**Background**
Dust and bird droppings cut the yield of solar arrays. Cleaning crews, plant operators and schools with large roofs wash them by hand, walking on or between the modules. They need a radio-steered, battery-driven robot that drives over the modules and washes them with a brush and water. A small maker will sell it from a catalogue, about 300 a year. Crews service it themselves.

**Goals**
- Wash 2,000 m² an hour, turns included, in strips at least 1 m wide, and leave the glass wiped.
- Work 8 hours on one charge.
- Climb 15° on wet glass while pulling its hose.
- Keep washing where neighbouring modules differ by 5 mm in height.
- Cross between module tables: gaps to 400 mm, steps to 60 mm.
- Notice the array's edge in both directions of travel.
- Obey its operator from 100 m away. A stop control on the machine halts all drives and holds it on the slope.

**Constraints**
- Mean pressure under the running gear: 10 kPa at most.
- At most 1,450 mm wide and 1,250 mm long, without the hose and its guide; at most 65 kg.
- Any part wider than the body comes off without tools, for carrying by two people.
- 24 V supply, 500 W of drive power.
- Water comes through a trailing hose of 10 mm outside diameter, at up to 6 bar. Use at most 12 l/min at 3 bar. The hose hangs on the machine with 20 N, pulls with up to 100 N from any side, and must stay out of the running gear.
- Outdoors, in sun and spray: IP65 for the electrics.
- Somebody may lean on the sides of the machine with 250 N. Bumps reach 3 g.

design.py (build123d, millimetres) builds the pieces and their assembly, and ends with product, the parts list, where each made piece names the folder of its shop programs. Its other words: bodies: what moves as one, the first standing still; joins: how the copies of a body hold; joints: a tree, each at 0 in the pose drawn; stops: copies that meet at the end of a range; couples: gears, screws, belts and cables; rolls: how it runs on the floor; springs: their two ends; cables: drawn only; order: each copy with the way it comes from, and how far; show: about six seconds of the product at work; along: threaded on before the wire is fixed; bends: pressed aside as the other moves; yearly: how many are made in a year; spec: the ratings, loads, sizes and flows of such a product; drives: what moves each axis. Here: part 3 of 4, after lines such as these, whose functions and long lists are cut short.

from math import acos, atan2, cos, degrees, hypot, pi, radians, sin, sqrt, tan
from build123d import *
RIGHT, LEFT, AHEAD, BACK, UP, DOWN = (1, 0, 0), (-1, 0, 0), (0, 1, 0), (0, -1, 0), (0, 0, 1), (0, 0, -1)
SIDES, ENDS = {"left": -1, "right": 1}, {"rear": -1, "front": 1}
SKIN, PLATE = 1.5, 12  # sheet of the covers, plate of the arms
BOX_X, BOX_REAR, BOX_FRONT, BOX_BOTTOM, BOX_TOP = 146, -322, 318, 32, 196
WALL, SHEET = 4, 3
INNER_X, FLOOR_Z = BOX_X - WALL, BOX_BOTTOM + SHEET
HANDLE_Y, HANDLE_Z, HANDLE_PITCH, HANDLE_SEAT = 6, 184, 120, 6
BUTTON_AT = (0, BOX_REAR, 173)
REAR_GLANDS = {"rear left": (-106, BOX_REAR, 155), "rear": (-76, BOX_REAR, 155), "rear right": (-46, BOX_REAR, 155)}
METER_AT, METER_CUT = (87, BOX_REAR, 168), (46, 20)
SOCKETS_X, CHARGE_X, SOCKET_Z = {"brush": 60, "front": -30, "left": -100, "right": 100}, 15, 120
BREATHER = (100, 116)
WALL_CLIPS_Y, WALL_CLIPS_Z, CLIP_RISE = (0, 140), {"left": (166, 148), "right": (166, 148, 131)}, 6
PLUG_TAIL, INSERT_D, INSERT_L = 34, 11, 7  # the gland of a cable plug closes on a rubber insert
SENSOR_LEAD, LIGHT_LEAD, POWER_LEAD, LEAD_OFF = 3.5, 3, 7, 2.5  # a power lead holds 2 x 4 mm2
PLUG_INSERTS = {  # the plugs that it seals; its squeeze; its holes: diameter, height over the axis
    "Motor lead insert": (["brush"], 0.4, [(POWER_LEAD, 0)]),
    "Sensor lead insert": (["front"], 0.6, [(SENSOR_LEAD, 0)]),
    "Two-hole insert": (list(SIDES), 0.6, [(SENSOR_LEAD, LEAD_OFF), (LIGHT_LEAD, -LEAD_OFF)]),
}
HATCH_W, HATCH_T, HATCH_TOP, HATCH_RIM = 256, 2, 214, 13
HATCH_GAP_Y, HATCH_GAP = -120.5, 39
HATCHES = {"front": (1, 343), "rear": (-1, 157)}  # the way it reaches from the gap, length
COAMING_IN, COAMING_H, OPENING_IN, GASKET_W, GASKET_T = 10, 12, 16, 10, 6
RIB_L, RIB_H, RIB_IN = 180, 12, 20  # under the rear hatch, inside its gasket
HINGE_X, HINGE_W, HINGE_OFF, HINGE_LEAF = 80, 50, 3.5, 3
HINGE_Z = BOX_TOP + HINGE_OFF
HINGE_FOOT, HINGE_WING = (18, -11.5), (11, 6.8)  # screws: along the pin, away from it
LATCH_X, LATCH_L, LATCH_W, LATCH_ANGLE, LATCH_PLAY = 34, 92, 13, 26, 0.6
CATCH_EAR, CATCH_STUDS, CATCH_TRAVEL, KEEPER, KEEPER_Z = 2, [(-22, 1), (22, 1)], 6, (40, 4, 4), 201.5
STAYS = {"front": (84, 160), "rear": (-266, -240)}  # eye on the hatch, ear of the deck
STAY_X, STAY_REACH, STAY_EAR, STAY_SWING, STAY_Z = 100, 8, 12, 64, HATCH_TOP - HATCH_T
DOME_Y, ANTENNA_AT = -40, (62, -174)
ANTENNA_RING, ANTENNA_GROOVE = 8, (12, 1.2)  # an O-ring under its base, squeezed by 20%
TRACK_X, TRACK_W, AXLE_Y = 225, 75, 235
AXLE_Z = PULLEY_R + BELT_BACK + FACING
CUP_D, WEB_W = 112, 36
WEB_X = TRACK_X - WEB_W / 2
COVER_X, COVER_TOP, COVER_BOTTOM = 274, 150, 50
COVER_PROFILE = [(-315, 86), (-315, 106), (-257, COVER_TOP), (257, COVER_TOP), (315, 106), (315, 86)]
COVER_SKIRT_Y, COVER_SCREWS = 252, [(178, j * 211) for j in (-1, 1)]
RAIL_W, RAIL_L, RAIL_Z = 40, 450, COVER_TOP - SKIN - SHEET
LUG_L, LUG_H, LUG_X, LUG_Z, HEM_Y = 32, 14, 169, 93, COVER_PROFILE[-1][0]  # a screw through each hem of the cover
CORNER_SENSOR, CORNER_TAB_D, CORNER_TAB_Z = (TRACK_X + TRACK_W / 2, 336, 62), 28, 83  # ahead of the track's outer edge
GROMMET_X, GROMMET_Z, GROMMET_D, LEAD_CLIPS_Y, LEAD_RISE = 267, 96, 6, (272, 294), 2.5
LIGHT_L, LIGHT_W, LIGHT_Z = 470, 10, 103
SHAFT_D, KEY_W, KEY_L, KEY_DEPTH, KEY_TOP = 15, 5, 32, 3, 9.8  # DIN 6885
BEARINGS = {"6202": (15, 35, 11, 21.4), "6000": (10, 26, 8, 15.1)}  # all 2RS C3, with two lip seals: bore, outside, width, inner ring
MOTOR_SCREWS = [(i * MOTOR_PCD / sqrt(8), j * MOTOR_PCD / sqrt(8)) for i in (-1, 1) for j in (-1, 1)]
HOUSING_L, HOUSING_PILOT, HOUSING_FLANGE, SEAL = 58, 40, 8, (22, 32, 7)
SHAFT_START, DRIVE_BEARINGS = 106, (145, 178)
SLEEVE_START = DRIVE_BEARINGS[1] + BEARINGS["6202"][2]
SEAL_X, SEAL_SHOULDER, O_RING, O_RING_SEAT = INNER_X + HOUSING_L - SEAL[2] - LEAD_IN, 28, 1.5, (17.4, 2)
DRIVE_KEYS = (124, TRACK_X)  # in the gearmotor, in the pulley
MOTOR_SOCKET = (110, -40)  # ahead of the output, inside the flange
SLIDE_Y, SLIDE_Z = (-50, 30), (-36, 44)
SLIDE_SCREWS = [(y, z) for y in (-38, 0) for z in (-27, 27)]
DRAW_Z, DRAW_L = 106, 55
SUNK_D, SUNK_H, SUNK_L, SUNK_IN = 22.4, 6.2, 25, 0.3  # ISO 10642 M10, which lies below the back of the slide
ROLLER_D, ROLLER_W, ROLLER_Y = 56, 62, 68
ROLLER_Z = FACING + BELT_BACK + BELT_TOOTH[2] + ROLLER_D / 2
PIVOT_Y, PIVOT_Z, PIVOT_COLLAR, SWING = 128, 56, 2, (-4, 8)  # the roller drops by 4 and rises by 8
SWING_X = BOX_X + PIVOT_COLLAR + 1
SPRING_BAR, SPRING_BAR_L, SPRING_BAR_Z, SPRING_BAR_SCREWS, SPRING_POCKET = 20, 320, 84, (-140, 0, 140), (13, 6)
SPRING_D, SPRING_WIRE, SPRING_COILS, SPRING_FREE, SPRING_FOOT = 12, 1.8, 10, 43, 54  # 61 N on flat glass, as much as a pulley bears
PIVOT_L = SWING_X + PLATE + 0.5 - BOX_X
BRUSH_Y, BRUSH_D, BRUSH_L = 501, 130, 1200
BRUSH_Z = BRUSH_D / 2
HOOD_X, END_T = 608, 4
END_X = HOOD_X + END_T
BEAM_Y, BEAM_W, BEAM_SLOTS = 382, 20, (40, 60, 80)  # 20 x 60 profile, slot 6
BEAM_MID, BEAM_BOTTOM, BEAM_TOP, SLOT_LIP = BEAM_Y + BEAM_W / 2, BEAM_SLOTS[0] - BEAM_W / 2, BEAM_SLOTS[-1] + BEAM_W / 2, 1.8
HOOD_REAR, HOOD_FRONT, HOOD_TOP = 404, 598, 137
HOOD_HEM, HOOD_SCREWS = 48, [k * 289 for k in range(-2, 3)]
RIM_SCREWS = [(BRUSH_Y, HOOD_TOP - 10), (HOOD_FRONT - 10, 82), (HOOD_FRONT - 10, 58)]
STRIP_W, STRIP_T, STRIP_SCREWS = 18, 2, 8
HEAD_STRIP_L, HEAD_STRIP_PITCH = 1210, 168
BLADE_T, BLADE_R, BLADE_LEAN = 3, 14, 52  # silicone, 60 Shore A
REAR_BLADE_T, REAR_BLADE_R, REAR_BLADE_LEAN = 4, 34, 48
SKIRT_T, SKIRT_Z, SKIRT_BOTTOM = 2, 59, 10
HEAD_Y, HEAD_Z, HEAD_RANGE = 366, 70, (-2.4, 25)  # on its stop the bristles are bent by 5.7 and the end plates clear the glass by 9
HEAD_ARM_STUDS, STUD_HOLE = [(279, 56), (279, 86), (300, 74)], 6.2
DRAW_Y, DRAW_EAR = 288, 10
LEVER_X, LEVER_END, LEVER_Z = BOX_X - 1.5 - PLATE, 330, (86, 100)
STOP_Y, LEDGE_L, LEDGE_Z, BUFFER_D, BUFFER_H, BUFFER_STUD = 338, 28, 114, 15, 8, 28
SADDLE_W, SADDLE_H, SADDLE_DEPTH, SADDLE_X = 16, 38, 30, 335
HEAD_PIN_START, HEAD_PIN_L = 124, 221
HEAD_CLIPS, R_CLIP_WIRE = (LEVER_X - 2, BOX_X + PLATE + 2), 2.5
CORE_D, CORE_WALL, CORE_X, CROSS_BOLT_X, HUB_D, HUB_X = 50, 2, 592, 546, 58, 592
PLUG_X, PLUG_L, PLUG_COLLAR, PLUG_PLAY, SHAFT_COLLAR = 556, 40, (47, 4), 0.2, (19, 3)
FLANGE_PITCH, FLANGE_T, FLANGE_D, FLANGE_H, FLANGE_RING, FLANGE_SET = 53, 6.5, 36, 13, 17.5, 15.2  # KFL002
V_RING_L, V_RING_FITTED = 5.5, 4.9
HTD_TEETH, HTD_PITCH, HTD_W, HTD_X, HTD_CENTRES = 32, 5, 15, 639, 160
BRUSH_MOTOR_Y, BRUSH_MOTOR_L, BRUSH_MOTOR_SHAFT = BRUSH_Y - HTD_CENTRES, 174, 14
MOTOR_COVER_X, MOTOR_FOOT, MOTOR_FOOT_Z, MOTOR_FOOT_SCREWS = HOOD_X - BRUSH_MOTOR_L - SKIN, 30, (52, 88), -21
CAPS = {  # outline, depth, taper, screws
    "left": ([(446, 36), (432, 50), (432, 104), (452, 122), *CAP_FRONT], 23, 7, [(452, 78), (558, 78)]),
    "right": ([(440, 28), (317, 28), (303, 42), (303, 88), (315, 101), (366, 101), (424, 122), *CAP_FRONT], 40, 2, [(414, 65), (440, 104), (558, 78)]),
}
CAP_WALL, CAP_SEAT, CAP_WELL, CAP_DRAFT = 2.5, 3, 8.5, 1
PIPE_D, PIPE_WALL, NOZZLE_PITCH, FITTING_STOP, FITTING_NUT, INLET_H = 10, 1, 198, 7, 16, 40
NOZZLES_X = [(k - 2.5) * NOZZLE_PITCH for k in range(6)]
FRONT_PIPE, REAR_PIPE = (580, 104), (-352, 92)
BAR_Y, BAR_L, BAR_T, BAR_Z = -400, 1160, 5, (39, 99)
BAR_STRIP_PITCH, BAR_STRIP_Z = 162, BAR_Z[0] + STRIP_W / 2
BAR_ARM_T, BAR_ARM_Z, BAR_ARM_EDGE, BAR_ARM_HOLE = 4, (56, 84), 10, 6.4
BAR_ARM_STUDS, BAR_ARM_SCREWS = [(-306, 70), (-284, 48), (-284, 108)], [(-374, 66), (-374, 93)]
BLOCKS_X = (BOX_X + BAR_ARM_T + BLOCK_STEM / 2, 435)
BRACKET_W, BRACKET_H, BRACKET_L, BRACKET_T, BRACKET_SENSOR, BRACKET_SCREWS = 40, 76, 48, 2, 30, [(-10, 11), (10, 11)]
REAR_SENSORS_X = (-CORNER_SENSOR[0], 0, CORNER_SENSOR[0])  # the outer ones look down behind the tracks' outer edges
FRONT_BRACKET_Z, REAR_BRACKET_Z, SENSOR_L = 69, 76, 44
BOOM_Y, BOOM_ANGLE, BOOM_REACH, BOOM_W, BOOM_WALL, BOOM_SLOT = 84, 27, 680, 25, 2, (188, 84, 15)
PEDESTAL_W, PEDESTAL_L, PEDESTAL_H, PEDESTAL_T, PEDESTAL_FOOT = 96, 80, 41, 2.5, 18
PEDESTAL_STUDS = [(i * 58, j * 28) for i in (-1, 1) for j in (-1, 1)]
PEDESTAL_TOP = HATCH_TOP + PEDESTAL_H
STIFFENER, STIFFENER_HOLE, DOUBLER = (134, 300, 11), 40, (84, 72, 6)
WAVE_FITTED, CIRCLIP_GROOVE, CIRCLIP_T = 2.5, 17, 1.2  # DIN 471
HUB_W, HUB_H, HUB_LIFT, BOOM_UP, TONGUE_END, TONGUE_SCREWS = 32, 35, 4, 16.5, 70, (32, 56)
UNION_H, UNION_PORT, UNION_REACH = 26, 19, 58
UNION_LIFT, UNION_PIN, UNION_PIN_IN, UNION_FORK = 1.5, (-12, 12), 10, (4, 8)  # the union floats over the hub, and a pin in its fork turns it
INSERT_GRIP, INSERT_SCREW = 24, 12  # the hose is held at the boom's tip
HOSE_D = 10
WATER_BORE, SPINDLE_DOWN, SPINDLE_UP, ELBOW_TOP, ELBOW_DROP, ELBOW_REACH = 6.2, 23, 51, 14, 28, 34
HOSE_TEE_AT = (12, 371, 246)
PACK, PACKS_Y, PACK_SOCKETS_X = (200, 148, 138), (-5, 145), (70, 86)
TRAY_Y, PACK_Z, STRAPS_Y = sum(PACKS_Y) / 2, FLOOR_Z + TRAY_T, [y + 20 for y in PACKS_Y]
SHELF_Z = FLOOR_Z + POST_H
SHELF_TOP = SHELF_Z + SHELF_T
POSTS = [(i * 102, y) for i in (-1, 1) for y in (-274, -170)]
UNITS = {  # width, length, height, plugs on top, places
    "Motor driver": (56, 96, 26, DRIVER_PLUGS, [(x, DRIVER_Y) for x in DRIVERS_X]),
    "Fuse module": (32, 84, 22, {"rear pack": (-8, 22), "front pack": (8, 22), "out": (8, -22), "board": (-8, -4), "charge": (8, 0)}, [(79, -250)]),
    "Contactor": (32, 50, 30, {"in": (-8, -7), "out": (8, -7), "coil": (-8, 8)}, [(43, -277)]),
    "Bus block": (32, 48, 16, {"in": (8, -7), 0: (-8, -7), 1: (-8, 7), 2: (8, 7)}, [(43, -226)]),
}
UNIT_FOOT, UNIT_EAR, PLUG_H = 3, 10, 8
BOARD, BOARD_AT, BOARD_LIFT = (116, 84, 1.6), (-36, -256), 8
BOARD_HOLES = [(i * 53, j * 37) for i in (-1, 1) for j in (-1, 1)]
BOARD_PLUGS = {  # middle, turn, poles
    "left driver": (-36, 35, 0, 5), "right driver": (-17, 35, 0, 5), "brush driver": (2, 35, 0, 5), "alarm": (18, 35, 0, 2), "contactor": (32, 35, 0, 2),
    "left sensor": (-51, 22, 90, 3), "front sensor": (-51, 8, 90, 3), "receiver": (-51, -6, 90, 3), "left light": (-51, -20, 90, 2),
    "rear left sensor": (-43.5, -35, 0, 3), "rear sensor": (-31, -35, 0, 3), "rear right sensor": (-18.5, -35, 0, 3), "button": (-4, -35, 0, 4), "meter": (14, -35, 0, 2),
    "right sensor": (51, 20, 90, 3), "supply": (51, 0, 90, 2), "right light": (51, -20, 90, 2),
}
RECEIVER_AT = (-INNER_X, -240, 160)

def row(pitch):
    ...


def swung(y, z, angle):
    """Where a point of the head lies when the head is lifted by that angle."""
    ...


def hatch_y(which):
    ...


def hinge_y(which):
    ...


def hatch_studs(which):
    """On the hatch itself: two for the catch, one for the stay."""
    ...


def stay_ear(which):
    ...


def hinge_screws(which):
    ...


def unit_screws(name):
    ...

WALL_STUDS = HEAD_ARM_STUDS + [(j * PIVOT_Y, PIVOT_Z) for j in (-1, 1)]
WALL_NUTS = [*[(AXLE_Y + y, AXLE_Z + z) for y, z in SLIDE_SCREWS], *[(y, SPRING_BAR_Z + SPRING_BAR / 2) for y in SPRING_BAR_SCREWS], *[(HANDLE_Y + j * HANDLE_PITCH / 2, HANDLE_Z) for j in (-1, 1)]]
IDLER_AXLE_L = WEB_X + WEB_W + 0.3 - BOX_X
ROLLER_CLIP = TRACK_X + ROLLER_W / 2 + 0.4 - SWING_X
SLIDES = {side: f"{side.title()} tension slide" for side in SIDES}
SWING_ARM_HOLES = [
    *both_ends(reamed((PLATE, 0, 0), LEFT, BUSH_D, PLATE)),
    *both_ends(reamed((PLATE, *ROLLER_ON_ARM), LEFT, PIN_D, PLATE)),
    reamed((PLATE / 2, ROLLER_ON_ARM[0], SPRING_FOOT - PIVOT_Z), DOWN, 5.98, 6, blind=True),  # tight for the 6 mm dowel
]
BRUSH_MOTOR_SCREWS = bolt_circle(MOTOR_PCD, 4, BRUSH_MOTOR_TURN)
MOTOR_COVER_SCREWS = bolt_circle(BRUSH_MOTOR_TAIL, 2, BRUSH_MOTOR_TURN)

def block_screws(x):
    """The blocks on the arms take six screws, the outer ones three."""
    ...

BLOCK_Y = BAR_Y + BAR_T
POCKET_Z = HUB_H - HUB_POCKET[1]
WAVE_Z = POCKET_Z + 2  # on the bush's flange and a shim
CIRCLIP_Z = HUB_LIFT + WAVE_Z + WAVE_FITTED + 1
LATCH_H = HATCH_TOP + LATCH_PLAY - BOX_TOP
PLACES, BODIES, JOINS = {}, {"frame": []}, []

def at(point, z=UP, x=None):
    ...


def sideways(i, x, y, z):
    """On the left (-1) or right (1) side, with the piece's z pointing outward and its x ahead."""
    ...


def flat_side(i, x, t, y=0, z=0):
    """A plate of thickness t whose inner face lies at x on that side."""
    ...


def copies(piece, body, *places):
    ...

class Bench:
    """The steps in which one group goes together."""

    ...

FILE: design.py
def build_chassis(line):
    """TIG welded all along its seams, then powder coated."""
    pan = line.fit("Pan", Pos())
    line.studs("Stud M4x10", [(x, y, BOX_BOTTOM) for x, y in POSTS], UP, pan)
    line.fit("Battery tray", Pos(0, TRAY_Y, FLOOR_Z), UP, 200, (pan, "weld"))
    walls = []
    for side, i in SIDES.items():
        unit = Bench("frame")
        walls.append(unit.fit("Side wall", flat_side(i, INNER_X, WALL), join=(pan, "weld")))
        unit.blind(6, [(i * INNER_X, y, z) for y, z in WALL_NUTS], (-i, 0, 0), walls[-1])
        unit.studs("Stud M6x20", [(i * INNER_X, y, z) for y, z in BAR_ARM_STUDS], (i, 0, 0), walls[-1])
        unit.studs("Stud M6x30", [(i * INNER_X, y, z) for y, z in WALL_STUDS], (i, 0, 0), walls[-1])
        rail = Bench("frame")
        strip = rail.fit("Cover rail", Rot(0, 0, 90 - 90 * i) * Pos(BOX_X, 0, RAIL_Z), join=(walls[-1], "weld"))
        rail.clinch(4, [(i * x, y, RAIL_Z) for x, y in COVER_SCREWS], DOWN, strip)
        unit.take(f"{side} rail", rail, (i, 0, 0))
        for end, j in ENDS.items():
            lug, point = Bench("frame"), (i * LUG_X, j * (HEM_Y - SKIN - SHEET), LUG_Z)
            lug.clinch(4, [point], (0, -j, 0), lug.fit("Cover lug", at(point, (0, j, 0), (i, 0, 0)), join=(walls[-1], "weld")))
            unit.take(f"{side} {end} lug", lug, (i, 0, 0))
        line.take(f"{side} wall", unit, (i, 0, 0))
    unit = Bench("frame")
    deck = unit.fit("Deck", Pos(), join=(pan, "weld"))
    unit.blind(3, [(x, y, BOX_TOP - SHEET) for which in HATCHES for x, y in hinge_screws(which)], DOWN, deck)
    unit.blind(6, [(LATCH_X, HATCH_GAP_Y, BOX_TOP - SHEET)], DOWN, deck)
    line.take("deck", unit, UP, 180)
    JOINS.extend([deck, wall, "weld"] for wall in walls)
    line.fit("Stop ledge", [Pos(i * (LEVER_X + PLATE / 2), BOX_FRONT, LEDGE_Z) for i in SIDES.values()], AHEAD, join=(deck, "weld"))
    for which, (way, length) in HATCHES.items():
        halves = [line.fit(f"{which.title()} coaming", Pos(0, hatch_y(which), BOX_TOP) * Rot(0, 0, turn), UP, join=(deck, "weld")) for turn in (0, 180)]
        keeper = line.fit("Keeper", Pos(0, hatch_y(which), KEEPER_Z) * Rot(0, 0, 90 - 90 * way) * Pos(0, length / 2 - COAMING_IN, 0), UP)
        JOINS.extend([[*halves, "weld"], *([keeper, half, "weld"] for half in halves)])


def build_drive(line, side, i):
    body, out = f"{side} drive", (i, 0, 0)
    on_axis = lambda x: sideways(i, x, -AXLE_Y, AXLE_Z)
    gearmotor = copies("Track gearmotor", "frame", on_axis(INNER_X)) + copies("Track gearmotor output", body, on_axis(INNER_X))
    line.put(gearmotor, path=[[-i * 36, 0, 0], [0, 0, 40], [0, 200, 0], [0, 0, 160]])
    unit = Bench(body)
    shaft = unit.fit("Drive shaft", on_axis(SHAFT_START))
    for x, way in zip(DRIVE_BEARINGS, (-i, i)):
        unit.bearing("6202", on_axis(x), (way, 0, 0), 70, (body, shaft), ("frame", None))
    housing = unit.fit("Bearing housing", on_axis(INNER_X), out, 105, body="frame")
    unit.fit("O-ring 15x1.5", on_axis(SLEEVE_START + O_RING_SEAT[1] / 2), out, 60)
    unit.fit("Seal sleeve", on_axis(SLEEVE_START), out, 60)
    unit.fit("Shaft seal", on_axis(SEAL_X), out, 55, (housing, "press"), "frame")
    unit.fit("Key 5x5x32", [on_axis(x) * Pos(SHAFT_D / 2 - KEY_DEPTH, 0, 0) for x in DRIVE_KEYS], AHEAD, 10, (shaft, "press"))
    line.take(f"{side} drive shaft", unit, out, 50)
    for piece, x in (("Sealing washer M5", BOX_X + HOUSING_FLANGE), ("Cap screw M5x20", BOX_X + HOUSING_FLANGE + 1)):
        line.screw(piece, [(i * x, y - AXLE_Y, z + AXLE_Z) for y, z in MOTOR_SCREWS], out)
    line.fit("Drive pulley", on_axis(TRACK_X), out, 60, body=body)
    line.fit("End washer", on_axis(WEB_X + WEB_W), out, body=body)
    line.screw("Cap screw M6x16", [(i * (WEB_X + WEB_W + 3), -AXLE_Y, AXLE_Z)], out, body=body)
    track = sideways(i, TRACK_X - TRACK_W / 2, 0, AXLE_Z)
    line.put(copies("Track belt", "frame", track) + copies("Track facing", "frame", track), in_place="wound")


def build_idler(line, side, i):
    out, inward, slide_body, wheel = (i, 0, 0), (-i, 0, 0), f"{side} slide", f"{side} idler"
    on_axis = lambda x: sideways(i, x, AXLE_Y, AXLE_Z)
    unit = Bench("frame")
    arm = unit.fit("Head arm", flat_side(i, BOX_X, PLATE))
    unit.fit("Flange bush", at((i * BOX_X, HEAD_Y, HEAD_Z), inward), inward, 15, (arm, "press"))
    line.take(f"{side} head arm", unit, out)
    line.screw("Lock nut M6", [(i * (BOX_X + PLATE), y, z) for y, z in HEAD_ARM_STUDS], out, 16)
    stop_x = i * (LEVER_X + PLATE / 2)
    buffer = at((stop_x, STOP_Y, STOP_TIP), DOWN)
    line.put(copies("Stop buffer", "frame", buffer) + copies("Buffer stud", "frame", buffer), DOWN, BUFFER_STUD + 2)
    line.screw("Nut M6", [(stop_x, STOP_Y, LEDGE_Z + PLATE)], UP, 14)
    line.screw("Draw bolt M6x55", [(i * (BOX_X + PLATE / 2), DRAW_Y, DRAW_Z)], AHEAD, body=f"{side} draw bolt")
    line.screw("Lock nut M6", [(i * (BOX_X + PLATE / 2), DRAW_Y - DRAW_EAR - 0.1, DRAW_Z)], BACK, DRAW_L, body=f"{side} draw bolt")
    unit = Bench(slide_body)
    unit.fit(SLIDES[side], flat_side(i, BOX_X, PLATE, AXLE_Y, AXLE_Z))
    unit.fit("Idler axle", on_axis(BOX_X), out, 15)
    unit.screw("Countersunk screw M10x25", [(i * (BOX_X + SUNK_IN), AXLE_Y, AXLE_Z)], inward)
    line.take(f"{side} slide", unit, path=[[0, DRAW_Y - DRAW_L - AXLE_Y - SLIDE_Y[1] - 2, 0], [i * 30, 0, 0]])
    line.washered("Cap screw M6x22", 6, [(i * (BOX_X + PLATE), AXLE_Y + y, AXLE_Z + z) for y, z in SLIDE_SCREWS], out)
    unit = Bench(wheel)
    pulley = unit.fit("Idler pulley", on_axis(TRACK_X))
    for x, way in ((WEB_X, inward), (WEB_X + WEB_W - BEARINGS["6202"][2], out)):
        unit.bearing("6202", on_axis(x), way, 35, (slide_body, None), (wheel, pulley))
    line.take(wheel, unit, out, 60)
    line.fit("Large washer M6", on_axis(BOX_X + IDLER_AXLE_L), out, body=slide_body)
    line.screw("Cap screw M6x16", [(i * (BOX_X + IDLER_AXLE_L + 1.6), AXLE_Y, AXLE_Z)], out, body=slide_body)

def build_rollers(line, side, i):
    out, inward, spring_x = (i, 0, 0), (-i, 0, 0), i * (SWING_X + PLATE / 2)
    for end, j in ENDS.items():
        arm_body, wheel = f"{side} {end} arm", f"{side} {end} roller"
        on_pivot = lambda x: sideways(i, x, j * PIVOT_Y, PIVOT_Z)
        on_axle = lambda x: sideways(i, x, j * ROLLER_Y, ROLLER_Z)
        line.fit("Pivot pin", on_pivot(BOX_X), out)
        unit, roller = Bench(arm_body), Bench(wheel)
        arm = unit.fit("Swing arm", Pos(spring_x, j * PIVOT_Y, PIVOT_Z) * Rot(0, 0, 90 - 90 * j) * Pos(-PLATE / 2, 0, 0))
        unit.fit("Flange bush", at((i * SWING_X, j * PIVOT_Y, PIVOT_Z), inward), inward, 15, (arm, "press"))
        unit.fit("Spring guide", Pos(spring_x, j * ROLLER_Y, SPRING_FOOT - SWING_ARM_HOLES[-1]["depth"] + 1), UP, 10, (arm, "press"))
        axle = unit.fit("Roller axle", on_axle(SWING_X), out, 15, (arm, "press"))
        shell = roller.fit("Support roller", on_axle(TRACK_X))
        for x, way in ((TRACK_X - ROLLER_W / 2, inward), (TRACK_X + ROLLER_W / 2 - BEARINGS["6000"][2], out)):
            roller.bearing("6000", on_axle(x), way, 12, (arm_body, None), (wheel, shell))
        unit.take(wheel, roller, out, 70)
        unit.fit("E-clip 8", on_axle(SWING_X + ROLLER_CLIP), BACK, 15, (axle, "snap"))
        line.take(arm_body, unit, out, 30)
        line.fit("Large washer M6", on_pivot(BOX_X + PIVOT_L), out, 15)
        line.fit("Lock nut M6", on_pivot(BOX_X + PIVOT_L + 1.6), out, 12)
        line.fit("Roller spring", Pos(spring_x, j * ROLLER_Y, SPRING_FOOT), UP, 15)
    line.fit("Spring bar", Rot(0, 0, 90 - 90 * i) * Pos(BOX_X, 0, SPRING_BAR_Z), UP, 15)
    line.screw("Cap screw M6x30", [(i * (BOX_X + SPRING_BAR), y, SPRING_BAR_Z + SPRING_BAR / 2) for y in SPRING_BAR_SCREWS], out)


def build_cover(line, side, i):
    """Four screws and one plug free it for work on the track."""
    out, inward, inner, (x, y, z) = (i, 0, 0), (-i, 0, 0), COVER_X - SKIN, CORNER_SENSOR
    line.fit("Breather", at((i * BOX_X, *BREATHER), out), out, 12)
    line.inside("Gland nut M12", [(i * INNER_X, *BREATHER)], inward)
    cover = Bench("frame")
    band = cover.fit(f"{side.title()} cover band", Pos())
    face = cover.fit("Cover side", Rot(0, 0, 90 - 90 * i) * Pos(inner, 0, 0), out, join=(band, "weld"))
    cover.fit("Lead grommet", at((i * GROMMET_X, COVER_PROFILE[-1][0], GROMMET_Z), AHEAD), AHEAD, 6, (band, "snap"))
    cover.fit("Light bar", sideways(i, inner, 0, LIGHT_Z), inward, 10, (face, "glue"))
    cover.fit("Lead clip", [at((i * inner, along, GROMMET_Z), inward, UP) for along in LEAD_CLIPS_Y], inward, 10, (face, "glue"))
    build_sensor(cover, i * x, y, z, (CORNER_TAB_Z - SKIN, CORNER_TAB_Z))
    line.take(f"{side} cover", cover, path=[[i * 40, 0, 0], [0, 0, 110]])
    line.screw("Cover screw M4x8", [(i * u, v, COVER_TOP) for u, v in COVER_SCREWS], UP)
    for j in ENDS.values():
        line.screw("Cover screw M4x8", [(i * LUG_X, j * HEM_Y, LUG_Z)], (0, j, 0))
    line.fit("Handle", sideways(i, BOX_X, HANDLE_Y, HANDLE_Z), out)
    line.screw("Cap screw M6x16", [(i * (BOX_X + HANDLE_SEAT), HANDLE_Y + j * HANDLE_PITCH / 2, HANDLE_Z) for j in (-1, 1)], out, 40)


def build_sensor(bench, x, y, face, sheet):
    """An M18 sensor that looks down, between two nuts; sheet: the levels of the wall that holds it."""
    unit = Bench(bench.body)
    unit.fit("Edge sensor", Pos(x, y, face))
    unit.screw("Sensor nut M18", [(x, y, sheet[1])], UP, SENSOR_L)
    bench.take(f"sensor {len(PLACES['Edge sensor'])}", unit, UP, sheet[1] - face + 3)
    bench.screw("Sensor nut M18", [(x, y, sheet[0])], DOWN, sheet[0] - face + 3)


def build_electrics(line):
    inside = lambda point: (point[0], BOX_REAR + SHEET, point[2])
    for socket, mate, places in (("Head socket", "Head plug", SOCKETS_X.values()), ("Charge socket", "Socket cap", [CHARGE_X])):
        line.fit(socket, [at((x, BOX_FRONT, SOCKET_Z), AHEAD) for x in places], AHEAD, 22)
        line.inside("Panel nut M20", [(x, BOX_FRONT - SHEET, SOCKET_Z) for x in places], BACK, 20)
        line.fit(mate, [at((x, BOX_FRONT, SOCKET_Z), AHEAD) for x in places], AHEAD, 12)
    for insert, (plugs, _, _) in PLUG_INSERTS.items():
        for which in plugs:
            line.fit(insert, at((SOCKETS_X[which], BOX_FRONT + PLUG_TAIL, SOCKET_Z), AHEAD, UP), AHEAD, 10, (f"Head plug-{list(SOCKETS_X).index(which) + 1}", "press"))
    line.fit("Stop button", at(BUTTON_AT, BACK), BACK, 32)
    line.inside("Panel nut M20", [inside(BUTTON_AT)], AHEAD, 28)
    line.fit("Cable gland", [at(p, BACK) for p in REAR_GLANDS.values()], BACK, 10)
    line.inside("Gland nut M12", [inside(p) for p in REAR_GLANDS.values()], AHEAD)
    line.fit("Voltage display", at(METER_AT, BACK, RIGHT), BACK, 20, ("Pan-1", "snap"))
    line.fit("Radio receiver", at(RECEIVER_AT, RIGHT, AHEAD), RIGHT, 40, ("Side wall-1", "glue"))
    for k, (side, i) in enumerate(SIDES.items(), 1):
        line.fit("Hose clip", [at((i * INNER_X, y, z), (-i, 0, 0), UP) for y in WALL_CLIPS_Y for z in WALL_CLIPS_Z[side]], (-i, 0, 0), 50, (f"Side wall-{k}", "glue"))
    line.fit("Hose clip", [at((BOX_X, y, HOSE_Z), RIGHT, UP) for y in HOSE_CLIPS], RIGHT, 10, ("Side wall-2", "glue"))
    line.fit("Post", [Pos(x, y, FLOOR_Z) for x, y in POSTS], UP, 200)
    shelf = Bench("frame")
    plate = shelf.fit("Electronics plate", Pos(0, 0, SHELF_Z))
    screws = [place for name in UNITS for place in unit_screws(name)]
    corners = [(BOARD_AT[0] + x, BOARD_AT[1] + y) for x, y in BOARD_HOLES]
    shelf.clinch(3, [(x, y, SHELF_Z) for x, y in screws], DOWN, plate)
    shelf.fit("Standoff M3x8", [Pos(x, y, SHELF_Z) for x, y in corners], DOWN, 10, (plate, "press"))
    for name, (*_, places) in UNITS.items():
        shelf.fit(name, [Pos(x, y, SHELF_TOP) for x, y in places], UP)
    shelf.screw("Button screw M3x8", [(x, y, SHELF_TOP + UNIT_FOOT) for x, y in screws], UP)
    shelf.fit("Control board", Pos(*BOARD_AT, SHELF_Z + BOARD_LIFT), UP)
    shelf.screw("Button screw M3x8", [(x, y, SHELF_Z + BOARD_LIFT + BOARD[2]) for x, y in corners], UP)
    line.take("electronics", shelf, path=[[0, 0, 6], [0, 240, 0], [0, 0, 130]])
    line.screw("Button screw M4x10", [(x, y, SHELF_TOP) for x, y in POSTS], UP)
    for y, strap_y in zip(PACKS_Y, STRAPS_Y):
        line.fit("Battery pack", Pos(0, y, PACK_Z), UP, 180, ("Battery tray-1", "rests"))
        line.fit("Battery strap", Pos(0, strap_y, FLOOR_Z), join=("Battery tray-1", "tie"), in_place="threaded")


def build_boom(lid):
    """A wave spring presses the hub on a friction washer: 1.3 N m hold the boom when the hatch is up, and 2 N of the hose swing it."""
    swivel = Pos(0, BOOM_Y, PEDESTAL_TOP)
    turn = swivel * Pos(0, 0, HUB_LIFT) * Rot(0, 0, 90 + BOOM_ANGLE)
    stand, arm = Bench("front hatch"), Bench("boom")
    pedestal = stand.fit("Pedestal", Pos(0, BOOM_Y, HATCH_TOP))
    doubler = stand.fit("Doubler", swivel * Pos(0, 0, -PEDESTAL_T - DOUBLER[2]), DOWN, 40, (pedestal, "weld"))
    JOINS.append([stand.fit("Spindle", swivel, UP, 22, (pedestal, "weld")), doubler, "weld"])
    stand.fit("Hose elbow", swivel, DOWN, 12)
    lid.take("pedestal", stand, UP)
    lid.screw("Lock nut M5", [(x, BOOM_Y + y, HATCH_TOP + PEDESTAL_T) for x, y in PEDESTAL_STUDS], UP)
    lid.fit("Friction washer", swivel * Pos(0, 0, HUB_LIFT - 1), UP, 50)
    hub = arm.fit("Boom hub", turn)
    arm.fit("Lower boom bush", turn * Rot(180, 0, 0), DOWN, 15, (hub, "press"))
    arm.fit("Upper boom bush", turn * Pos(0, 0, POCKET_Z), UP, 22, (hub, "press"))
    arm.fit("Union pin", turn * Pos(*UNION_PIN, HUB_H - UNION_PIN_IN), UP, 12, (hub, "press"))
    tube = arm.fit("Boom tube", turn * Pos(0, 0, BOOM_UP), BOOM_WAY, 60)
    arm.fit("Hose grommet", turn * Pos(BOOM_SLOT[0], 0, BOOM_UP + BOOM_W / 2), UP, 6, (tube, "snap"))
    arm.fit("Tube insert", turn * Pos(BOOM_REACH, 0, BOOM_UP) * Rot(0, 90, 0), BOOM_WAY, 15, (tube, "press"))
    arm.screw("Button screw M5x12", [(turn * Pos(x, 0, BOOM_UP - BOOM_W / 2)).position for x in TONGUE_SCREWS], DOWN)
    arm.screw("Button screw M4x6", [(turn * Pos(BOOM_REACH - INSERT_SCREW, 0, BOOM_UP - BOOM_W / 2)).position], DOWN)
    lid.take("boom", arm, UP, 55)
    for piece, z in (("Shim ring", WAVE_Z - 1), ("Wave spring", WAVE_Z), ("Shim ring", WAVE_Z + WAVE_FITTED)):
        lid.fit(piece, turn * Pos(0, 0, z), UP, 25)
    lid.fit("Circlip 18", swivel * Pos(0, 0, CIRCLIP_Z), UP, 20, ("Spindle-1", "snap"))
    union = turn * Pos(0, 0, HUB_H)
    lid.put(copies("Rotary union", "boom", union) + copies("Rotary union stem", "front hatch", union), UP, 15)


def build_hatch(line, which):
    (way, length), body = HATCHES[which], f"{which} hatch"
    turn, outward, under = Rot(0, 0, 90 - 90 * way), (0, -way, 0), HATCH_TOP - HATCH_T
    lid, edge, top = Bench(body), hatch_y(which) - way * length / 2, Pos(0, hatch_y(which), HATCH_TOP) * turn
    hatch = lid.fit(f"{which.title()} hatch", top)
    *ears, stay = [(top * Pos(u, v, 0)).position for u, v in hatch_studs(which)]
    lid.studs("Stud M4x12", [*ears, stay], DOWN, hatch)
    if which == "front":
        lid.studs("Stud M5x12", [(x, BOOM_Y + y, under) for x, y in PEDESTAL_STUDS], UP, hatch)
        lid.fit("Stiffener", top * Pos(0, 0, -HATCH_T - STIFFENER[2]), DOWN, join=(hatch, "weld"))
    else:
        lid.fit("Hatch rib", top * Pos(0, length / 2 - RIB_IN, -HATCH_T) * Rot(90, 0, 0), DOWN, join=(hatch, "weld"))
    catch = top * Pos(0, length / 2, 0)
    lid.put(copies("Catch case", body, catch) + copies("Catch bolt", f"{which} catch", catch), DOWN, 12)
    lid.screw("Lock nut M4", [(p.X, p.Y, under - CATCH_EAR) for p in ears], DOWN)
    screws = [(i * HINGE_X + j * HINGE_WING[0], HINGE_Z + HINGE_WING[1]) for i in (-1, 1) for j in (-1, 1)]
    lid.clinch(3, [(x, edge + way * HATCH_T, z) for x, z in screws], (0, way, 0), hatch)
    for i in (-1, 1):
        place = Pos(i * HINGE_X, hinge_y(which), HINGE_Z) * turn
        lid.put(copies("Hinge foot", "frame", place) + copies("Hinge wing", body, place), outward)
    lid.screw("Button screw M3x8", [(x, edge - way * HINGE_LEAF, z) for x, z in screws], outward)
    lid.fit(f"{which.title()} gasket", Pos(0, hatch_y(which), under - GASKET_T), DOWN, 15, (hatch, "glue"))
    if which == "front":
        lid.fit("Alarm dome", Pos(0, DOME_Y, HATCH_TOP), UP, 15)
        lid.screw("Panel nut M20", [(0, DOME_Y, under)], DOWN, 14)
        build_boom(lid)
    else:
        lid.fit("O-ring 8x1.5", Pos(*ANTENNA_AT, HATCH_TOP + ANTENNA_GROOVE[1] / 2), UP, 12)
        lid.fit("Antenna", Pos(*ANTENNA_AT, HATCH_TOP), UP, 12)
        lid.screw("Nut M6", [(*ANTENNA_AT, under)], DOWN)
    lid.fit("Stay eye", at((stay.X, stay.Y, STAY_Z), DOWN, (-way, 0, 0)), DOWN, 12)
    lid.screw("Lock nut M4", [(stay.X, stay.Y, STAY_Z - 1)], DOWN)
    line.take(body, lid, path=[[0, way * KEEPER[1], 0], [0, 0, 40]])
    line.screw("Button screw M3x10", [(x, y, BOX_TOP + HINGE_LEAF) for x, y in hinge_screws(which)], UP)


def build_latch(line):
    place = Pos(LATCH_X, HATCH_GAP_Y, BOX_TOP)
    line.put(copies("Latch post", "frame", place) + copies("Latch bar", "latch", place * Pos(0, 0, LATCH_H) * Rot(0, 0, -LATCH_ANGLE)), UP, 15)


def build_spray_pipe(body, y, z, inlet, holders):
    """Put together from left to right; holders: (x, piece, place, set screw's place, its way, its name)."""
    pipe, stations = Bench(body), sorted(NOZZLES_X + [inlet])
    fitting = pipe.fit("Nozzle elbow", Pos(stations[0], y, z))
    for a, b in zip(stations, stations[1:]):
        tube = pipe.fit("Long pipe" if b - a == NOZZLE_PITCH else "Short pipe", at(((a + b) / 2, y, z), RIGHT), RIGHT, 20, (fitting, "crimp"))
        for x, piece, place, point, way, screw in (h for h in holders if a < h[0] < b):
            pipe.fit(piece, place, RIGHT, b - x + 20)
            pipe.screw(screw, [point], way)
        last = b == stations[-1]
        fitting = pipe.fit("Inlet tee" if b == inlet else "Nozzle elbow" if last else "Nozzle tee", Pos(b, y, z) * Rot(0, 0, 180 * last), RIGHT, 20, (tube, "crimp"))
    return pipe


def build_bracket(bench, y, z, way, face, middle=0):
    bench.fit("Sensor bracket", Pos(middle, y, z) * Rot(0, 0, 90 - 90 * way), (0, way, 0))
    bench.screw("Button screw M4x12" if way > 0 else "Button screw M4x16", [(middle + x, y + way * BRACKET_T, z + up) for x, up in BRACKET_SCREWS], (0, way, 0))
    bench.screw("Lock nut M4", [(middle + x, y - way * (SKIN if way > 0 else BAR_T), z + up) for x, up in BRACKET_SCREWS], (0, -way, 0))
    build_sensor(bench, middle, y + way * BRACKET_SENSOR, face, (z + BRACKET_H - BRACKET_T, z + BRACKET_H))


def build_hood():
    unit, strip, inside = Bench("head"), row(HEAD_STRIP_PITCH), HOOD_FRONT - SKIN
    hood = unit.fit("Hood", Pos())
    for i in (-1, 1):
        unit.clinch(4, [(i * (HOOD_X - SKIN), y, z) for y, z in RIM_SCREWS], (-i, 0, 0), hood)
    held = strip[1:3] + strip[-3:-1]
    holders = [(x, "Pipe holder", Pos(x - PLATE / 2, 0, 0), (x, FRONT_PIPE[0], FRONT_PIPE[1] + PIPE_D / 2 + 5), UP, "Set screw M4x5") for x in held]
    unit.take("front pipe", build_spray_pipe("head", *FRONT_PIPE, 0, holders), DOWN, 110)
    unit.fit("Skirt", Pos(0, HOOD_FRONT, SKIRT_Z), AHEAD)
    unit.fit("Head strip", Pos(0, HOOD_FRONT + SKIRT_T, SKIRT_Z), AHEAD)
    unit.screw("Button screw M4x12", [(x, HOOD_FRONT + SKIRT_T + STRIP_T, SKIRT_Z) for x in strip], AHEAD)
    unit.screw("Lock nut M4", [(x, inside, SKIRT_Z) for x in strip if x not in held], BACK)
    build_bracket(unit, HOOD_FRONT, FRONT_BRACKET_Z, 1, FRONT_SENSOR_Z)
    return unit


def build_brush():
    """A knurl drives the core; one bolt through core and sleeve near the driven end holds the sleeve, which is free to grow toward the other."""
    unit = Bench("brush")
    on_axis = lambda i, x: sideways(i, x, BRUSH_Y, BRUSH_Z)
    core = unit.fit("Brush core", on_axis(1, 0))
    plugs = [unit.fit("Brush plug", on_axis(i, PLUG_X), (i, 0, 0), 50, (core, "weld")) for i in SIDES.values()]
    for i, plug, name in zip(SIDES.values(), plugs, ("Idle brush shaft", "Driven brush shaft")):
        out = (i, 0, 0)
        shaft = unit.fit(name, on_axis(i, PLUG_X), out, 50, (plug, "press"))
        unit.fit("Splash ring", on_axis(i, HOOD_X - V_RING_FITTED), out, 50, (shaft, "press"))
    unit.fit("Brush sleeve", on_axis(1, 0), LEFT, BRUSH_L + 40)
    unit.screw("Cap screw M5x65", [(CROSS_BOLT_X, BRUSH_Y + HUB_D / 2 - 1, BRUSH_Z)], AHEAD, 105)
    unit.screw("Lock nut M5", [(CROSS_BOLT_X, BRUSH_Y - HUB_D / 2 + 1, BRUSH_Z)], BACK, 45)
    return unit


def build_end(head, side):
    i, unit = SIDES[side], Bench("head")
    out, inward, place = (i, 0, 0), (-i, 0, 0), sideways(i, END_X, BRUSH_Y, BRUSH_Z)
    ears = [(BRUSH_Y + j * FLANGE_PITCH / 2, BRUSH_Z) for j in (-1, 1)]
    plate = unit.fit(f"{side.title()} end plate", flat_side(i, HOOD_X, END_T))
    unit.clinch(6, [(i * HOOD_X, y, z) for y, z in ears], inward, plate)
    unit.clinch(4, [(i * HOOD_X, y, z) for y, z in CAPS[side][3]], inward, plate)
    unit.put(copies("Flange bearing", "head", place) + copies("Flange bearing ring", "brush", place), out)
    unit.screw("Button screw M6x16", [(i * (END_X + FLANGE_T), y, z) for y, z in ears], out)
    head.take(f"{side} end", unit, out, 50)
    head.screw("Button screw M5x16", [(i * END_X, BEAM_MID, z) for z in BEAM_SLOTS], out)


def build_brush_drive(head):
    motor, brush = (lambda x, y=y: sideways(1, x, y, BRUSH_Z) for y in (BRUSH_MOTOR_Y, BRUSH_Y))
    head.put(copies("Brush gearmotor", "head", motor(HOOD_X)) + copies("Brush gearmotor output", "brush motor", motor(HOOD_X)), path=[[-45, 0, 0], [0, -80, 0]])
    head.washered("Hexagon bolt M5x12", 5, [(END_X, BRUSH_MOTOR_Y + y, BRUSH_Z + z) for y, z in BRUSH_MOTOR_SCREWS], RIGHT)
    head.fit("Key 5x5x14", brush(HTD_X) * Pos(SHAFT_D / 2 - KEY_DEPTH, 0, 0), AHEAD, 10, ("Driven brush shaft-1", "press"), "brush")
    for name, place, y, d, body in (("Motor pulley", motor, BRUSH_MOTOR_Y, BRUSH_MOTOR_SHAFT, "brush motor"), ("Brush pulley", brush, BRUSH_Y, SHAFT_D, "brush")):
        head.fit(name, place(HTD_X), RIGHT, 25, body=body)
        head.screw("Set screw M4x8", [(HTD_X, y, BRUSH_Z + d / 2 + 8)], UP, 20, body=body)
    head.fit("Brush belt", sideways(1, HTD_X - HTD_W / 2, BRUSH_Y - HTD_CENTRES / 2, BRUSH_Z), in_place="wound")  # laid between the flanges of the brush pulley, then pushed onto the plain motor pulley
    head.fit("Motor cover", Pos(MOTOR_COVER_X, 0, 0), path=[[-18, 0, 0], [0, 0, 80]])
    head.washered("Button screw M5x8", 5, [(MOTOR_COVER_X + MOTOR_FOOT_SCREWS, BEAM_Y - SKIN, z) for z in BEAM_SLOTS[1:]], BACK)
    head.washered("Button screw M4x10", 4, [(MOTOR_COVER_X, BRUSH_MOTOR_Y + y, BRUSH_Z + z) for y, z in MOTOR_COVER_SCREWS], LEFT)


def build_head(line):
    head, strip = Bench("head"), row(HEAD_STRIP_PITCH)
    levers, saddles = ([i * x for i in (-1, 1)] for x in (LEVER_X + PLATE / 2, SADDLE_X))
    in_rear_slot = lambda x, z: at((x, BEAM_Y + SLOT_LIP, z), BACK, RIGHT)
    head.fit("Head beam", Pos(0, BEAM_MID, BEAM_SLOTS[1]))
    nuts = [Pos(x, BEAM_MID, BEAM_TOP - SLOT_LIP) for x in HOOD_SCREWS] + [in_rear_slot(x, BEAM_SLOTS[0]) for x in strip]
    head.fit("T-nut M4", nuts, RIGHT, 2 * HOOD_X)
    head.fit("T-nut M5", [in_rear_slot(x, z) for x in (*levers, *saddles, MOTOR_COVER_X + MOTOR_FOOT_SCREWS) for z in BEAM_SLOTS[1:]], RIGHT, 2 * HOOD_X)
    head.fit("Head blade", Pos(0, BEAM_Y, 0), BACK)
    head.fit("Head strip", Pos(0, BEAM_Y - BLADE_T - STRIP_T, BEAM_SLOTS[0]), BACK)
    head.screw("Button screw M4x10", [(x, BEAM_Y - BLADE_T - STRIP_T, BEAM_SLOTS[0]) for x in strip], BACK)
    for piece, places in (("Stop lever", levers), ("Saddle", saddles)):
        head.fit(piece, [Pos(x, HEAD_Y, HEAD_Z) for x in places], BACK)
    head.screw("Button screw M5x35", [(x, BEAM_Y - SADDLE_DEPTH, z) for x in levers + saddles for z in BEAM_SLOTS[1:]], BACK)
    build_end(head, "left")
    head.take("brush", build_brush(), RIGHT, 40)
    build_end(head, "right")
    head.screw("Set screw M4x4", [(i * (END_X + FLANGE_SET), BRUSH_Y + SHAFT_D / 2 + 4, BRUSH_Z) for i in (-1, 1)], AHEAD, body="brush")
    head.take("hood", build_hood(), UP, 130)
    head.screw("Button screw M4x6", [(x, BEAM_MID, BEAM_TOP + SKIN) for x in HOOD_SCREWS], UP)
    build_brush_drive(head)
    for (side, i), cap in zip(SIDES.items(), ("End cap", "Belt cover")):
        head.screw("Button screw M4x8", [(i * END_X, y, z) for y, z in RIM_SCREWS], (i, 0, 0))
        head.fit(cap, Pos(i * END_X, 0, 0), (i, 0, 0), 45)
        head.screw("Cap screw M4x10", [(i * (END_X + CAP_SEAT), y, z) for y, z in CAPS[side][3]], (i, 0, 0), 50)
    line.take("head", head, AHEAD, 100)
    for i in (-1, 1):
        pin = line.fit("Head pin", at((i * HEAD_PIN_START, HEAD_Y, HEAD_Z), (i, 0, 0), UP), body="head", path=[[-i * (HEAD_PIN_L + 2), 0, 0], [0, 0, -60]])
        line.fit("R-clip", [at((i * x, HEAD_Y, HEAD_Z), RIGHT, UP) for x in HEAD_CLIPS], UP, 20, (pin, "snap"), "head")


def build_bar_arm(line, side, i):
    line.fit("Bar arm", flat_side(i, BOX_X, BAR_ARM_T), (i, 0, 0))
    line.washered("Lock nut M6", 6, [(i * (BOX_X + BAR_ARM_T), y, z) for y, z in BAR_ARM_STUDS], (i, 0, 0), 16)


def build_rear_bar(line):
    """It is lowered over its arms, and four thumb screws hold it there."""
    unit, strip, (y, z), face = Bench("frame"), row(BAR_STRIP_PITCH), REAR_PIPE, BAR_Y - REAR_BLADE_T - STRIP_T
    blocks = [i * x for i in (-1, 1) for x in BLOCKS_X]
    holders = [(x, "Pipe block", Pos(x, BLOCK_Y, 0), (x, y + PIPE_D / 2 + 8, z), AHEAD, "Set screw M4x8") for x in blocks]
    unit.fit("Rear bar", Pos(0, BAR_Y, 0))
    unit.fit("Rear blade", Pos(0, BAR_Y, 0), BACK)
    unit.fit("Rear strip", Pos(0, face, BAR_STRIP_Z), BACK)
    unit.screw("Button screw M4x20", [(x, face, BAR_STRIP_Z) for x in strip], BACK)
    unit.screw("Lock nut M4", [(x, BLOCK_Y, BAR_STRIP_Z) for x in strip], AHEAD)
    for middle in REAR_SENSORS_X:
        build_bracket(unit, BAR_Y, REAR_BRACKET_Z, -1, REAR_SENSOR_Z, middle)
    unit.take("rear pipe", build_spray_pipe("frame", y, z, NOZZLE_PITCH, holders), AHEAD)
    unit.screw("Button screw M4x12", [(u, BAR_Y, v) for x in blocks for u, v in block_screws(x)], BACK)
    line.take("rear bar", unit, UP, 110)
    for i in SIDES.values():
        line.screw("Thumb screw M5x16", [(i * BOX_X, u, v) for u, v in BAR_ARM_SCREWS], (-i, 0, 0))


BOOM_WAY = (-sin(radians(BOOM_ANGLE)), cos(radians(BOOM_ANGLE)), 0)
HOSE_X, HOSE_Z, HOSE_CLIPS = BOX_X + CLIP_RISE, 161, (-200, 0, 200)
FRONT_SENSOR_Z, REAR_SENSOR_Z = FRONT_BRACKET_Z + BRACKET_H - 36, REAR_BRACKET_Z + BRACKET_H - 14
STOP_TIP = swung(STOP_Y - BUFFER_D / 2 + 1, LEVER_Z[1], HEAD_RANGE[0])[1] + 0.04

LINE = Bench("frame")
build_chassis(LINE)
for build in (build_bar_arm, build_idler, build_rollers, build_drive, build_cover):
    for name, sign in SIDES.items():
        build(LINE, name, sign)
build_rear_bar(LINE)
build_electrics(LINE)
build_hatch(LINE, "front")
build_hatch(LINE, "rear")
build_latch(LINE)
build_head(LINE)
LINE.fit("Hose tee", Pos(HOSE_TEE_AT), UP)


# Cables and hoses


def lead(d, finish, *way, radius=None):
    """A cable along corners, which are rounded; a body's name says what carries the corners after it."""
    corners, body = [], "frame"
    for item in way:
        if isinstance(item, str):
            body = item
        else:
            corners.append((body, Vector(item)))
    runs = [b - a for (_, a), (_, b) in zip(corners, corners[1:])]
    turns = [0, *(tan(radians(a.get_angle(b)) / 2) for a, b in zip(runs, runs[1:])), 0]
    room = [0.98 * run.length / max(a + b, 1e-9) for run, a, b in zip(runs, turns, turns[1:])]
    through = [(*corners[0], runs[0])]
    for k, (body, corner) in enumerate(corners[1:-1]):
        cut = min(radius or 4.5 * d, room[k], room[k + 1]) * turns[k + 1]
        through += [(body, corner - runs[k].normalized() * cut, runs[k]), (body, corner + runs[k + 1].normalized() * cut, runs[k + 1])]
    through.append((*corners[-1], runs[-1]))
    kept = [p for p, before in zip(through[1:-1], through) if (p[1] - before[1]).length > d and (p[1] - through[-1][1]).length > d]
    return {"d": d, "finish": finish, "through": [[body, [round(v, 1) for v in p], [round(v, 3) for v in run.normalized()]] for body, p, run in (through[0], *kept, through[-1])]}


def wire(d, *way):
    return lead(d, "black rubber", *way)


def over(point, z):
    return (*point[:2], z)


def arch(d, start, end, level, finish="black rubber"):
    return lead(d, finish, start, over(start, level), over(end, level), end)


def plug(name, which, k=0):
    _, _, height, plugs, places = UNITS[name]
    return places[k][0] + plugs[which][0], places[k][1] + plugs[which][1], SHELF_TOP + height + PLUG_H


def header(which):
    return BOARD_AT[0] + BOARD_PLUGS[which][0], BOARD_AT[1] + BOARD_PLUGS[which][1], SHELF_Z + BOARD_LIFT + BOARD[2] + 7


def down_to(point, z):
    return over(point, z), point


def on_boom(reach, z):
    return reach * BOOM_WAY[0], BOOM_Y + reach * BOOM_WAY[1], PEDESTAL_TOP + HUB_LIFT + z

def harness():
    brush_x, sensor_x, pack_z, gap_x = SOCKETS_X["brush"], SOCKETS_X["front"], PACK_Z + PACK[2] + 6.5, 126
    wall_x, (upper, lower, lowest) = INNER_X - CLIP_RISE, WALL_CLIPS_Z["right"]
    motor_y, sensor_top, plug_y = MOTOR_SOCKET[0] - AXLE_Y, SENSOR_L + 4, BOX_FRONT + PLUG_TAIL - INSERT_L
    front_sensor = (0, HOOD_FRONT + BRACKET_SENSOR, FRONT_SENSOR_Z + sensor_top)
    rear_sensor = (0, BAR_Y - BRACKET_SENSOR, REAR_SENSOR_Z + sensor_top)
    past_gland = lambda which, y: [*down_to(header(f"{which} sensor"), 130)[::-1], *[(REAR_GLANDS[which][0], v, REAR_GLANDS[which][2]) for v in (-291, y)]]
    cables = [
        lead(POWER_LEAD, "red rubber", (PACK_SOCKETS_X[0], PACKS_Y[0] - 50, pack_z), *down_to(plug("Fuse module", "rear pack"), pack_z)),
        lead(POWER_LEAD, "red rubber", (PACK_SOCKETS_X[1], PACKS_Y[1] - 50, pack_z), (PACK_SOCKETS_X[1], 60, pack_z), (106, 10, pack_z), (106, -140, pack_z), *down_to(plug("Fuse module", "front pack"), pack_z)),
        lead(POWER_LEAD, "red rubber", (CHARGE_X, BOX_FRONT - 18, SOCKET_Z), (CHARGE_X, 238, SOCKET_Z), (100, 238, 108), (wall_x, 225, 116), (wall_x, 175, lowest), (wall_x, -140, lowest),
             (120, -225, 162), *down_to(plug("Fuse module", "charge"), 162)),
        arch(POWER_LEAD, plug("Fuse module", "out"), plug("Contactor", "in"), 186, "red rubber"),
        arch(POWER_LEAD, plug("Contactor", "out"), plug("Bus block", "in"), 174, "red rubber"),
        *[arch(POWER_LEAD, plug("Bus block", k), plug("Motor driver", "supply", k), 176 - 4 * (k % 2), "red rubber") for k in range(3)],
        arch(3.5, plug("Fuse module", "board"), header("supply"), 156, "red rubber"),
        arch(3, header("contactor"), plug("Contactor", "coil"), 163),
        *[arch(4, header(f"{name} driver"), plug("Motor driver", "signal", k), 160) for k, name in enumerate(("left", "right", "brush"))],
        wire(POWER_LEAD, *down_to(plug("Motor driver", "motor", 0), 168)[::-1], (-gap_x - 2, motor_y, 168), (-gap_x - 2, motor_y, AXLE_Z), (-INNER_X - MOTOR_SOCKET[1], motor_y, AXLE_Z)),
        wire(POWER_LEAD, *down_to(plug("Motor driver", "motor", 1), 168)[::-1], (gap_x + 2, motor_y - 28, 168), (gap_x + 2, motor_y, AXLE_Z), (INNER_X + MOTOR_SOCKET[1], motor_y, AXLE_Z)),
        wire(POWER_LEAD, *down_to(plug("Motor driver", "motor", 2), 168)[::-1], (wall_x, -80, lower), (wall_x, 190, lower), (gap_x - 4, 255, SOCKET_Z), (brush_x, 255, SOCKET_Z), (brush_x, BOX_FRONT - 18, SOCKET_Z)),
        wire(POWER_LEAD, (brush_x, plug_y, SOCKET_Z), (brush_x, 386, SOCKET_Z), (brush_x + 10, 378, 178), "head", (brush_x + 75, BEAM_MID, 178), (brush_x + 85, BEAM_MID, 103),
             (366, BEAM_MID, 103), (385, BRUSH_MOTOR_Y, BRUSH_Z), (HOOD_X - BRUSH_MOTOR_L - 14, BRUSH_MOTOR_Y, BRUSH_Z)),
        wire(SENSOR_LEAD, *down_to(header("front sensor"), 179)[::-1], (-gap_x + 8, -200, 179), (-gap_x + 8, -110, 179), (-wall_x, -50, lower), (-wall_x, 190, lower), (-gap_x + 8, 255, SOCKET_Z), (sensor_x, 255, SOCKET_Z), (sensor_x, BOX_FRONT - 18, SOCKET_Z)),
        wire(SENSOR_LEAD, (sensor_x, plug_y, SOCKET_Z), (sensor_x, 372, SOCKET_Z), (sensor_x, 366, 185), "head", (-12, 470, 146), (-10, 560, 146), (-9, 596, 176), *down_to(front_sensor, 176)),
        wire(SENSOR_LEAD, *past_gland("rear", -356), (-30, -375, 240), *down_to(rear_sensor, 230)),
        wire(4, (0, BOX_REAR + 28, BUTTON_AT[2]), (0, -272, BUTTON_AT[2]), (-30, -272, BUTTON_AT[2]), *down_to(header("button"), 145)),
        wire(3, (METER_AT[0], BOX_REAR + 16, METER_AT[2]), (METER_AT[0], -291, METER_AT[2]), (20, -291, 154), *down_to(header("meter"), 154)),
        wire(3, (RECEIVER_AT[0] + 12, -252, RECEIVER_AT[2]), (-112, -252, RECEIVER_AT[2]), *down_to(header("receiver"), RECEIVER_AT[2])),
        wire(2.5, (RECEIVER_AT[0] + 6, RECEIVER_AT[1] + 23, RECEIVER_AT[2]), (RECEIVER_AT[0] + 6, -195, RECEIVER_AT[2]), (-60, -168, 188), "rear hatch", *down_to((*ANTENNA_AT, HATCH_TOP - 9), 188)),
        wire(3, *down_to(header("alarm"), 183)[::-1], (-80, -150, 183), (-80, -55, 183), "front hatch", *down_to((0, DOME_Y, HATCH_TOP - 10), 183)),
    ]
    for side, i in SIDES.items():
        (x, y, face), socket_x, light_x = CORNER_SENSOR, SOCKETS_X[side], i * (COVER_X - SKIN - LEAD_RISE)
        to_plug = lambda z: [(i * 170, 368, z), (socket_x, 368, z), (socket_x, plug_y, z)]
        gland_x = REAR_GLANDS[f"rear {side}"][0]
        cables.append(wire(SENSOR_LEAD, *past_gland(f"rear {side}", -390), (gland_x, -390, 105), (i * x, -390, 105), (i * x, -390, 215), *down_to((i * x, *rear_sensor[1:]), 215)))
        cables.append(wire(SENSOR_LEAD, *down_to((i * x, y, face + sensor_top), 128)[::-1], *to_plug(SOCKET_Z + LEAD_OFF)))
        cables.append(lead(LIGHT_LEAD, "black rubber", (light_x, LIGHT_L / 2 + 4, LIGHT_Z), (light_x, 248, LIGHT_Z), (light_x, 260, GROMMET_Z), (light_x, 302, GROMMET_Z),
                           (i * GROMMET_X, 311, GROMMET_Z), (i * GROMMET_X, 325.5, GROMMET_Z), (i * 235, 325.5, GROMMET_Z), *to_plug(SOCKET_Z - LEAD_OFF), radius=9))
        for d, name, up, level in ((SENSOR_LEAD, "sensor", 2, 190), (LIGHT_LEAD, "light", -2, 186)):
            cables.append(wire(d, (socket_x, BOX_FRONT - 18, SOCKET_Z + up), (socket_x, 275 + up, SOCKET_Z + up), (i * wall_x, 235 + up, upper + up), (i * wall_x, -70, upper + up),
                               (i * (gap_x + 2), -170, level), *down_to(header(f"{side} {name}"), level)))
    return cables


def stay(which):
    """A wire rope from the hatch's eye to the deck's ear; it hangs in a loop while the hatch is shut."""
    (x, ear_y), eye_y, eye_z, ear_z = stay_ear(which), STAYS[which][0], STAY_Z - 5, BOX_TOP - SHEET
    arm = Vector(0, eye_y - hinge_y(which), eye_z - HINGE_Z).rotate(Axis.X, HATCHES[which][0] * STAY_SWING)
    length = hypot(hinge_y(which) + arm.Y - ear_y, HINGE_Z + arm.Z - ear_z)
    low = (eye_z + ear_z + abs(ear_y - eye_y) - length) / 2 - 4
    return lead(2, STEEL, f"{which} hatch", (x, eye_y, eye_z), "frame", (x, eye_y, low), (x, ear_y, low), (x, ear_y, ear_z))


def hoses():
    x, y, z = HOSE_TEE_AT
    port, outlet = HUB_H + UNION_PORT, PEDESTAL_TOP - ELBOW_DROP
    return [
        lead(HOSE_D, "#f08a18 rubber", "boom", on_boom(UNION_REACH, port), on_boom(110, port), on_boom(225, BOOM_UP), on_boom(BOOM_REACH + 60, BOOM_UP), (-586, 783, 275), (-723, 916, 275), radius=120),
        lead(8, "black rubber", "front hatch", (0, BOOM_Y + ELBOW_REACH, outlet), (0, 190, outlet), "frame", (x, 310, z), (x, y - 20, z), radius=200),
        lead(8, "black rubber", (x, y + 20, z), (x, 460, z), "head", *down_to((0, FRONT_PIPE[0], FRONT_PIPE[1] + INLET_H), 200), radius=200),
        lead(8, "black rubber", (x, y, z - 18), (x, y, 192), (HOSE_X + 8, 330, 165), (HOSE_X, 262, HOSE_Z), *[(HOSE_X, clip, HOSE_Z) for clip in HOSE_CLIPS[::-1]], (HOSE_X, -250, HOSE_Z), *down_to((NOZZLE_PITCH, REAR_PIPE[0], REAR_PIPE[1] + INLET_H), 165)),
    ]


# The pieces

AL, BAR, STEEL = "aluminium 5052-H32", "aluminium 6061-T6", "stainless steel 304"
BLACK, TURQUOISE, BRIGHT, GREY, WHITE = "#1c1d21 paint", "#10dce8 paint", "aluminium", "#6e727a paint", "white paint"
MADE = {
    "Pan": (AL, BLACK), "Deck": (AL, BLACK), "Side wall": (AL, BLACK), "Battery tray": (AL, BLACK), "Front coaming": (AL, BLACK), "Rear coaming": (AL, BLACK),
    "Cover rail": (AL, BLACK), "Cover lug": (AL, BLACK), "Left cover band": (AL, BLACK), "Right cover band": (AL, BLACK), "Cover side": (AL, BLACK), "Front hatch": (AL, TURQUOISE), "Rear hatch": (AL, TURQUOISE),
    "Keeper": (AL, BLACK), "Front gasket": ("foam", "black rubber"), "Rear gasket": ("foam", "black rubber"), "Electronics plate": (AL, BRIGHT), "Control board": ("FR4", "green plastic"),
    "Bearing housing": (BAR, BRIGHT), "Drive shaft": (STEEL, STEEL), "Seal sleeve": (STEEL, STEEL), "Drive pulley": (BAR, WHITE), "Idler pulley": (BAR, WHITE),
    **dict.fromkeys(SLIDES.values(), (BAR, BRIGHT)), "Idler axle": (STEEL, STEEL), "Swing arm": (BAR, BRIGHT), "Pivot pin": (STEEL, STEEL), "Roller axle": (STEEL, STEEL),
    "Support roller": (BAR, WHITE), "Spring bar": (BAR, BRIGHT), "Roller spring": (STEEL, STEEL),
    "Head arm": (BAR, BRIGHT), "Head pin": (STEEL, STEEL), "Saddle": (BAR, BRIGHT), "Stop lever": (BAR, BRIGHT), "Stop ledge": (BAR, BLACK),
    "Head beam": ("aluminium 6063-T6", BRIGHT), "Hood": (AL, BLACK),
    "Left end plate": (AL, BLACK), "Right end plate": (AL, BLACK), "End cap": ("ASA", "#1c1d21 plastic"), "Belt cover": ("ASA", "#1c1d21 plastic"), "Motor cover": (AL, BLACK),
    "Brush core": (BAR, BRIGHT), "Brush plug": (BAR, BRIGHT), "Idle brush shaft": (STEEL, STEEL), "Driven brush shaft": (STEEL, STEEL),
    "Head strip": (BAR, BRIGHT), "Skirt": ("rubber EPDM", "black rubber"), "Head blade": ("silicone", "#7fa9cc rubber"), "Pipe holder": (BAR, BRIGHT),
    "Long pipe": (STEEL, STEEL), "Short pipe": (STEEL, STEEL), "Sensor bracket": (STEEL, STEEL),
    "Rear bar": (BAR, GREY), "Rear strip": (BAR, GREY), "Rear blade": ("silicone", "#f4f4ee plastic"), "Bar arm": (AL, BRIGHT), "Pipe block": (BAR, BRIGHT),
    "Pedestal": (STEEL, STEEL), "Doubler": (STEEL, STEEL), "Stiffener": (AL, TURQUOISE), "Spindle": (STEEL, STEEL), "Boom hub": (BAR, BRIGHT), "Boom tube": ("aluminium 6063-T6", BRIGHT),
    "Hatch rib": (AL, TURQUOISE),
}
SCREW_STANDARDS = {"Cap screw": "ISO4762", "Button screw": "ISO7380", "Hexagon bolt": "ISO4017", "Set screw": "ISO4026", "Countersunk screw": "ISO10642"}


def thread(male, d, pitch, start, end):
    ends = [list(p) if isinstance(p, tuple) else [0, 0, p] for p in (start, end)]
    return {"male": male, "d": d, "pitch": pitch, "from": ends[0], "to": ends[1]}


def bought(name, material, finish, grams, *threads):
    return {"bought": name, "material": material, "finish": finish, "grams": grams, **({"threads": list(threads)} if threads else {})}


def standard(name):
    return {"bought": name, "finish": STEEL, "material": STEEL}


def flange_threads(screws):
    return [thread(False, 5, 0.8, (x, y, 0), (x, y, -12)) for x, y in screws]


TRACK_MOTOR = "brushless motor 24 V 150 W, geared 25:1 at a right angle, hollow shaft 15, flange 4 x M5 on 52, spring-applied brake, Hall sensors"
BRUSH_MOTOR = "brushless motor 24 V 200 W, geared 10:1, shaft 14, flange 4 x M5 on 52, Hall sensors, IP65"
TRACK = "timing belt T10-1340 x 75, polyurethane on stainless steel cords, with V-guide K13 and 6 mm rubber facing, 35 Shore A, friction 0.7 on wet glass"
FLANGE_BEARING = "self-aligning flange bearing KFL002, stainless, sealed"
UNION, HINGE, LATCH = "rotary union G1/4 for water, 20 bar, with hexagon-headed stem, torque fork and hose ferrule", "torque hinge 50 mm, 3 N m", "turn button latch 92 mm with friction pivot"
CATCH, BUFFER = "spring-loaded slam catch, stainless, 400 N", "stop screw M6 x 28 with hard nylon pad 15 x 8"
NOZZLE = "120 degree fan nozzle, 0.8 l/min at 3 bar, 20 bar at most"
BOUGHT = {
    **{name: standard(f"{SCREW_STANDARDS[name.rpartition(' ')[0]]} {name.rpartition(' ')[2]}") for name in PLACES if name.rpartition(" ")[0] in SCREW_STANDARDS},
    **{f"Clinch nut M{size}": standard(f"CLINCH M{size}") for size in (3, 4, 6)},
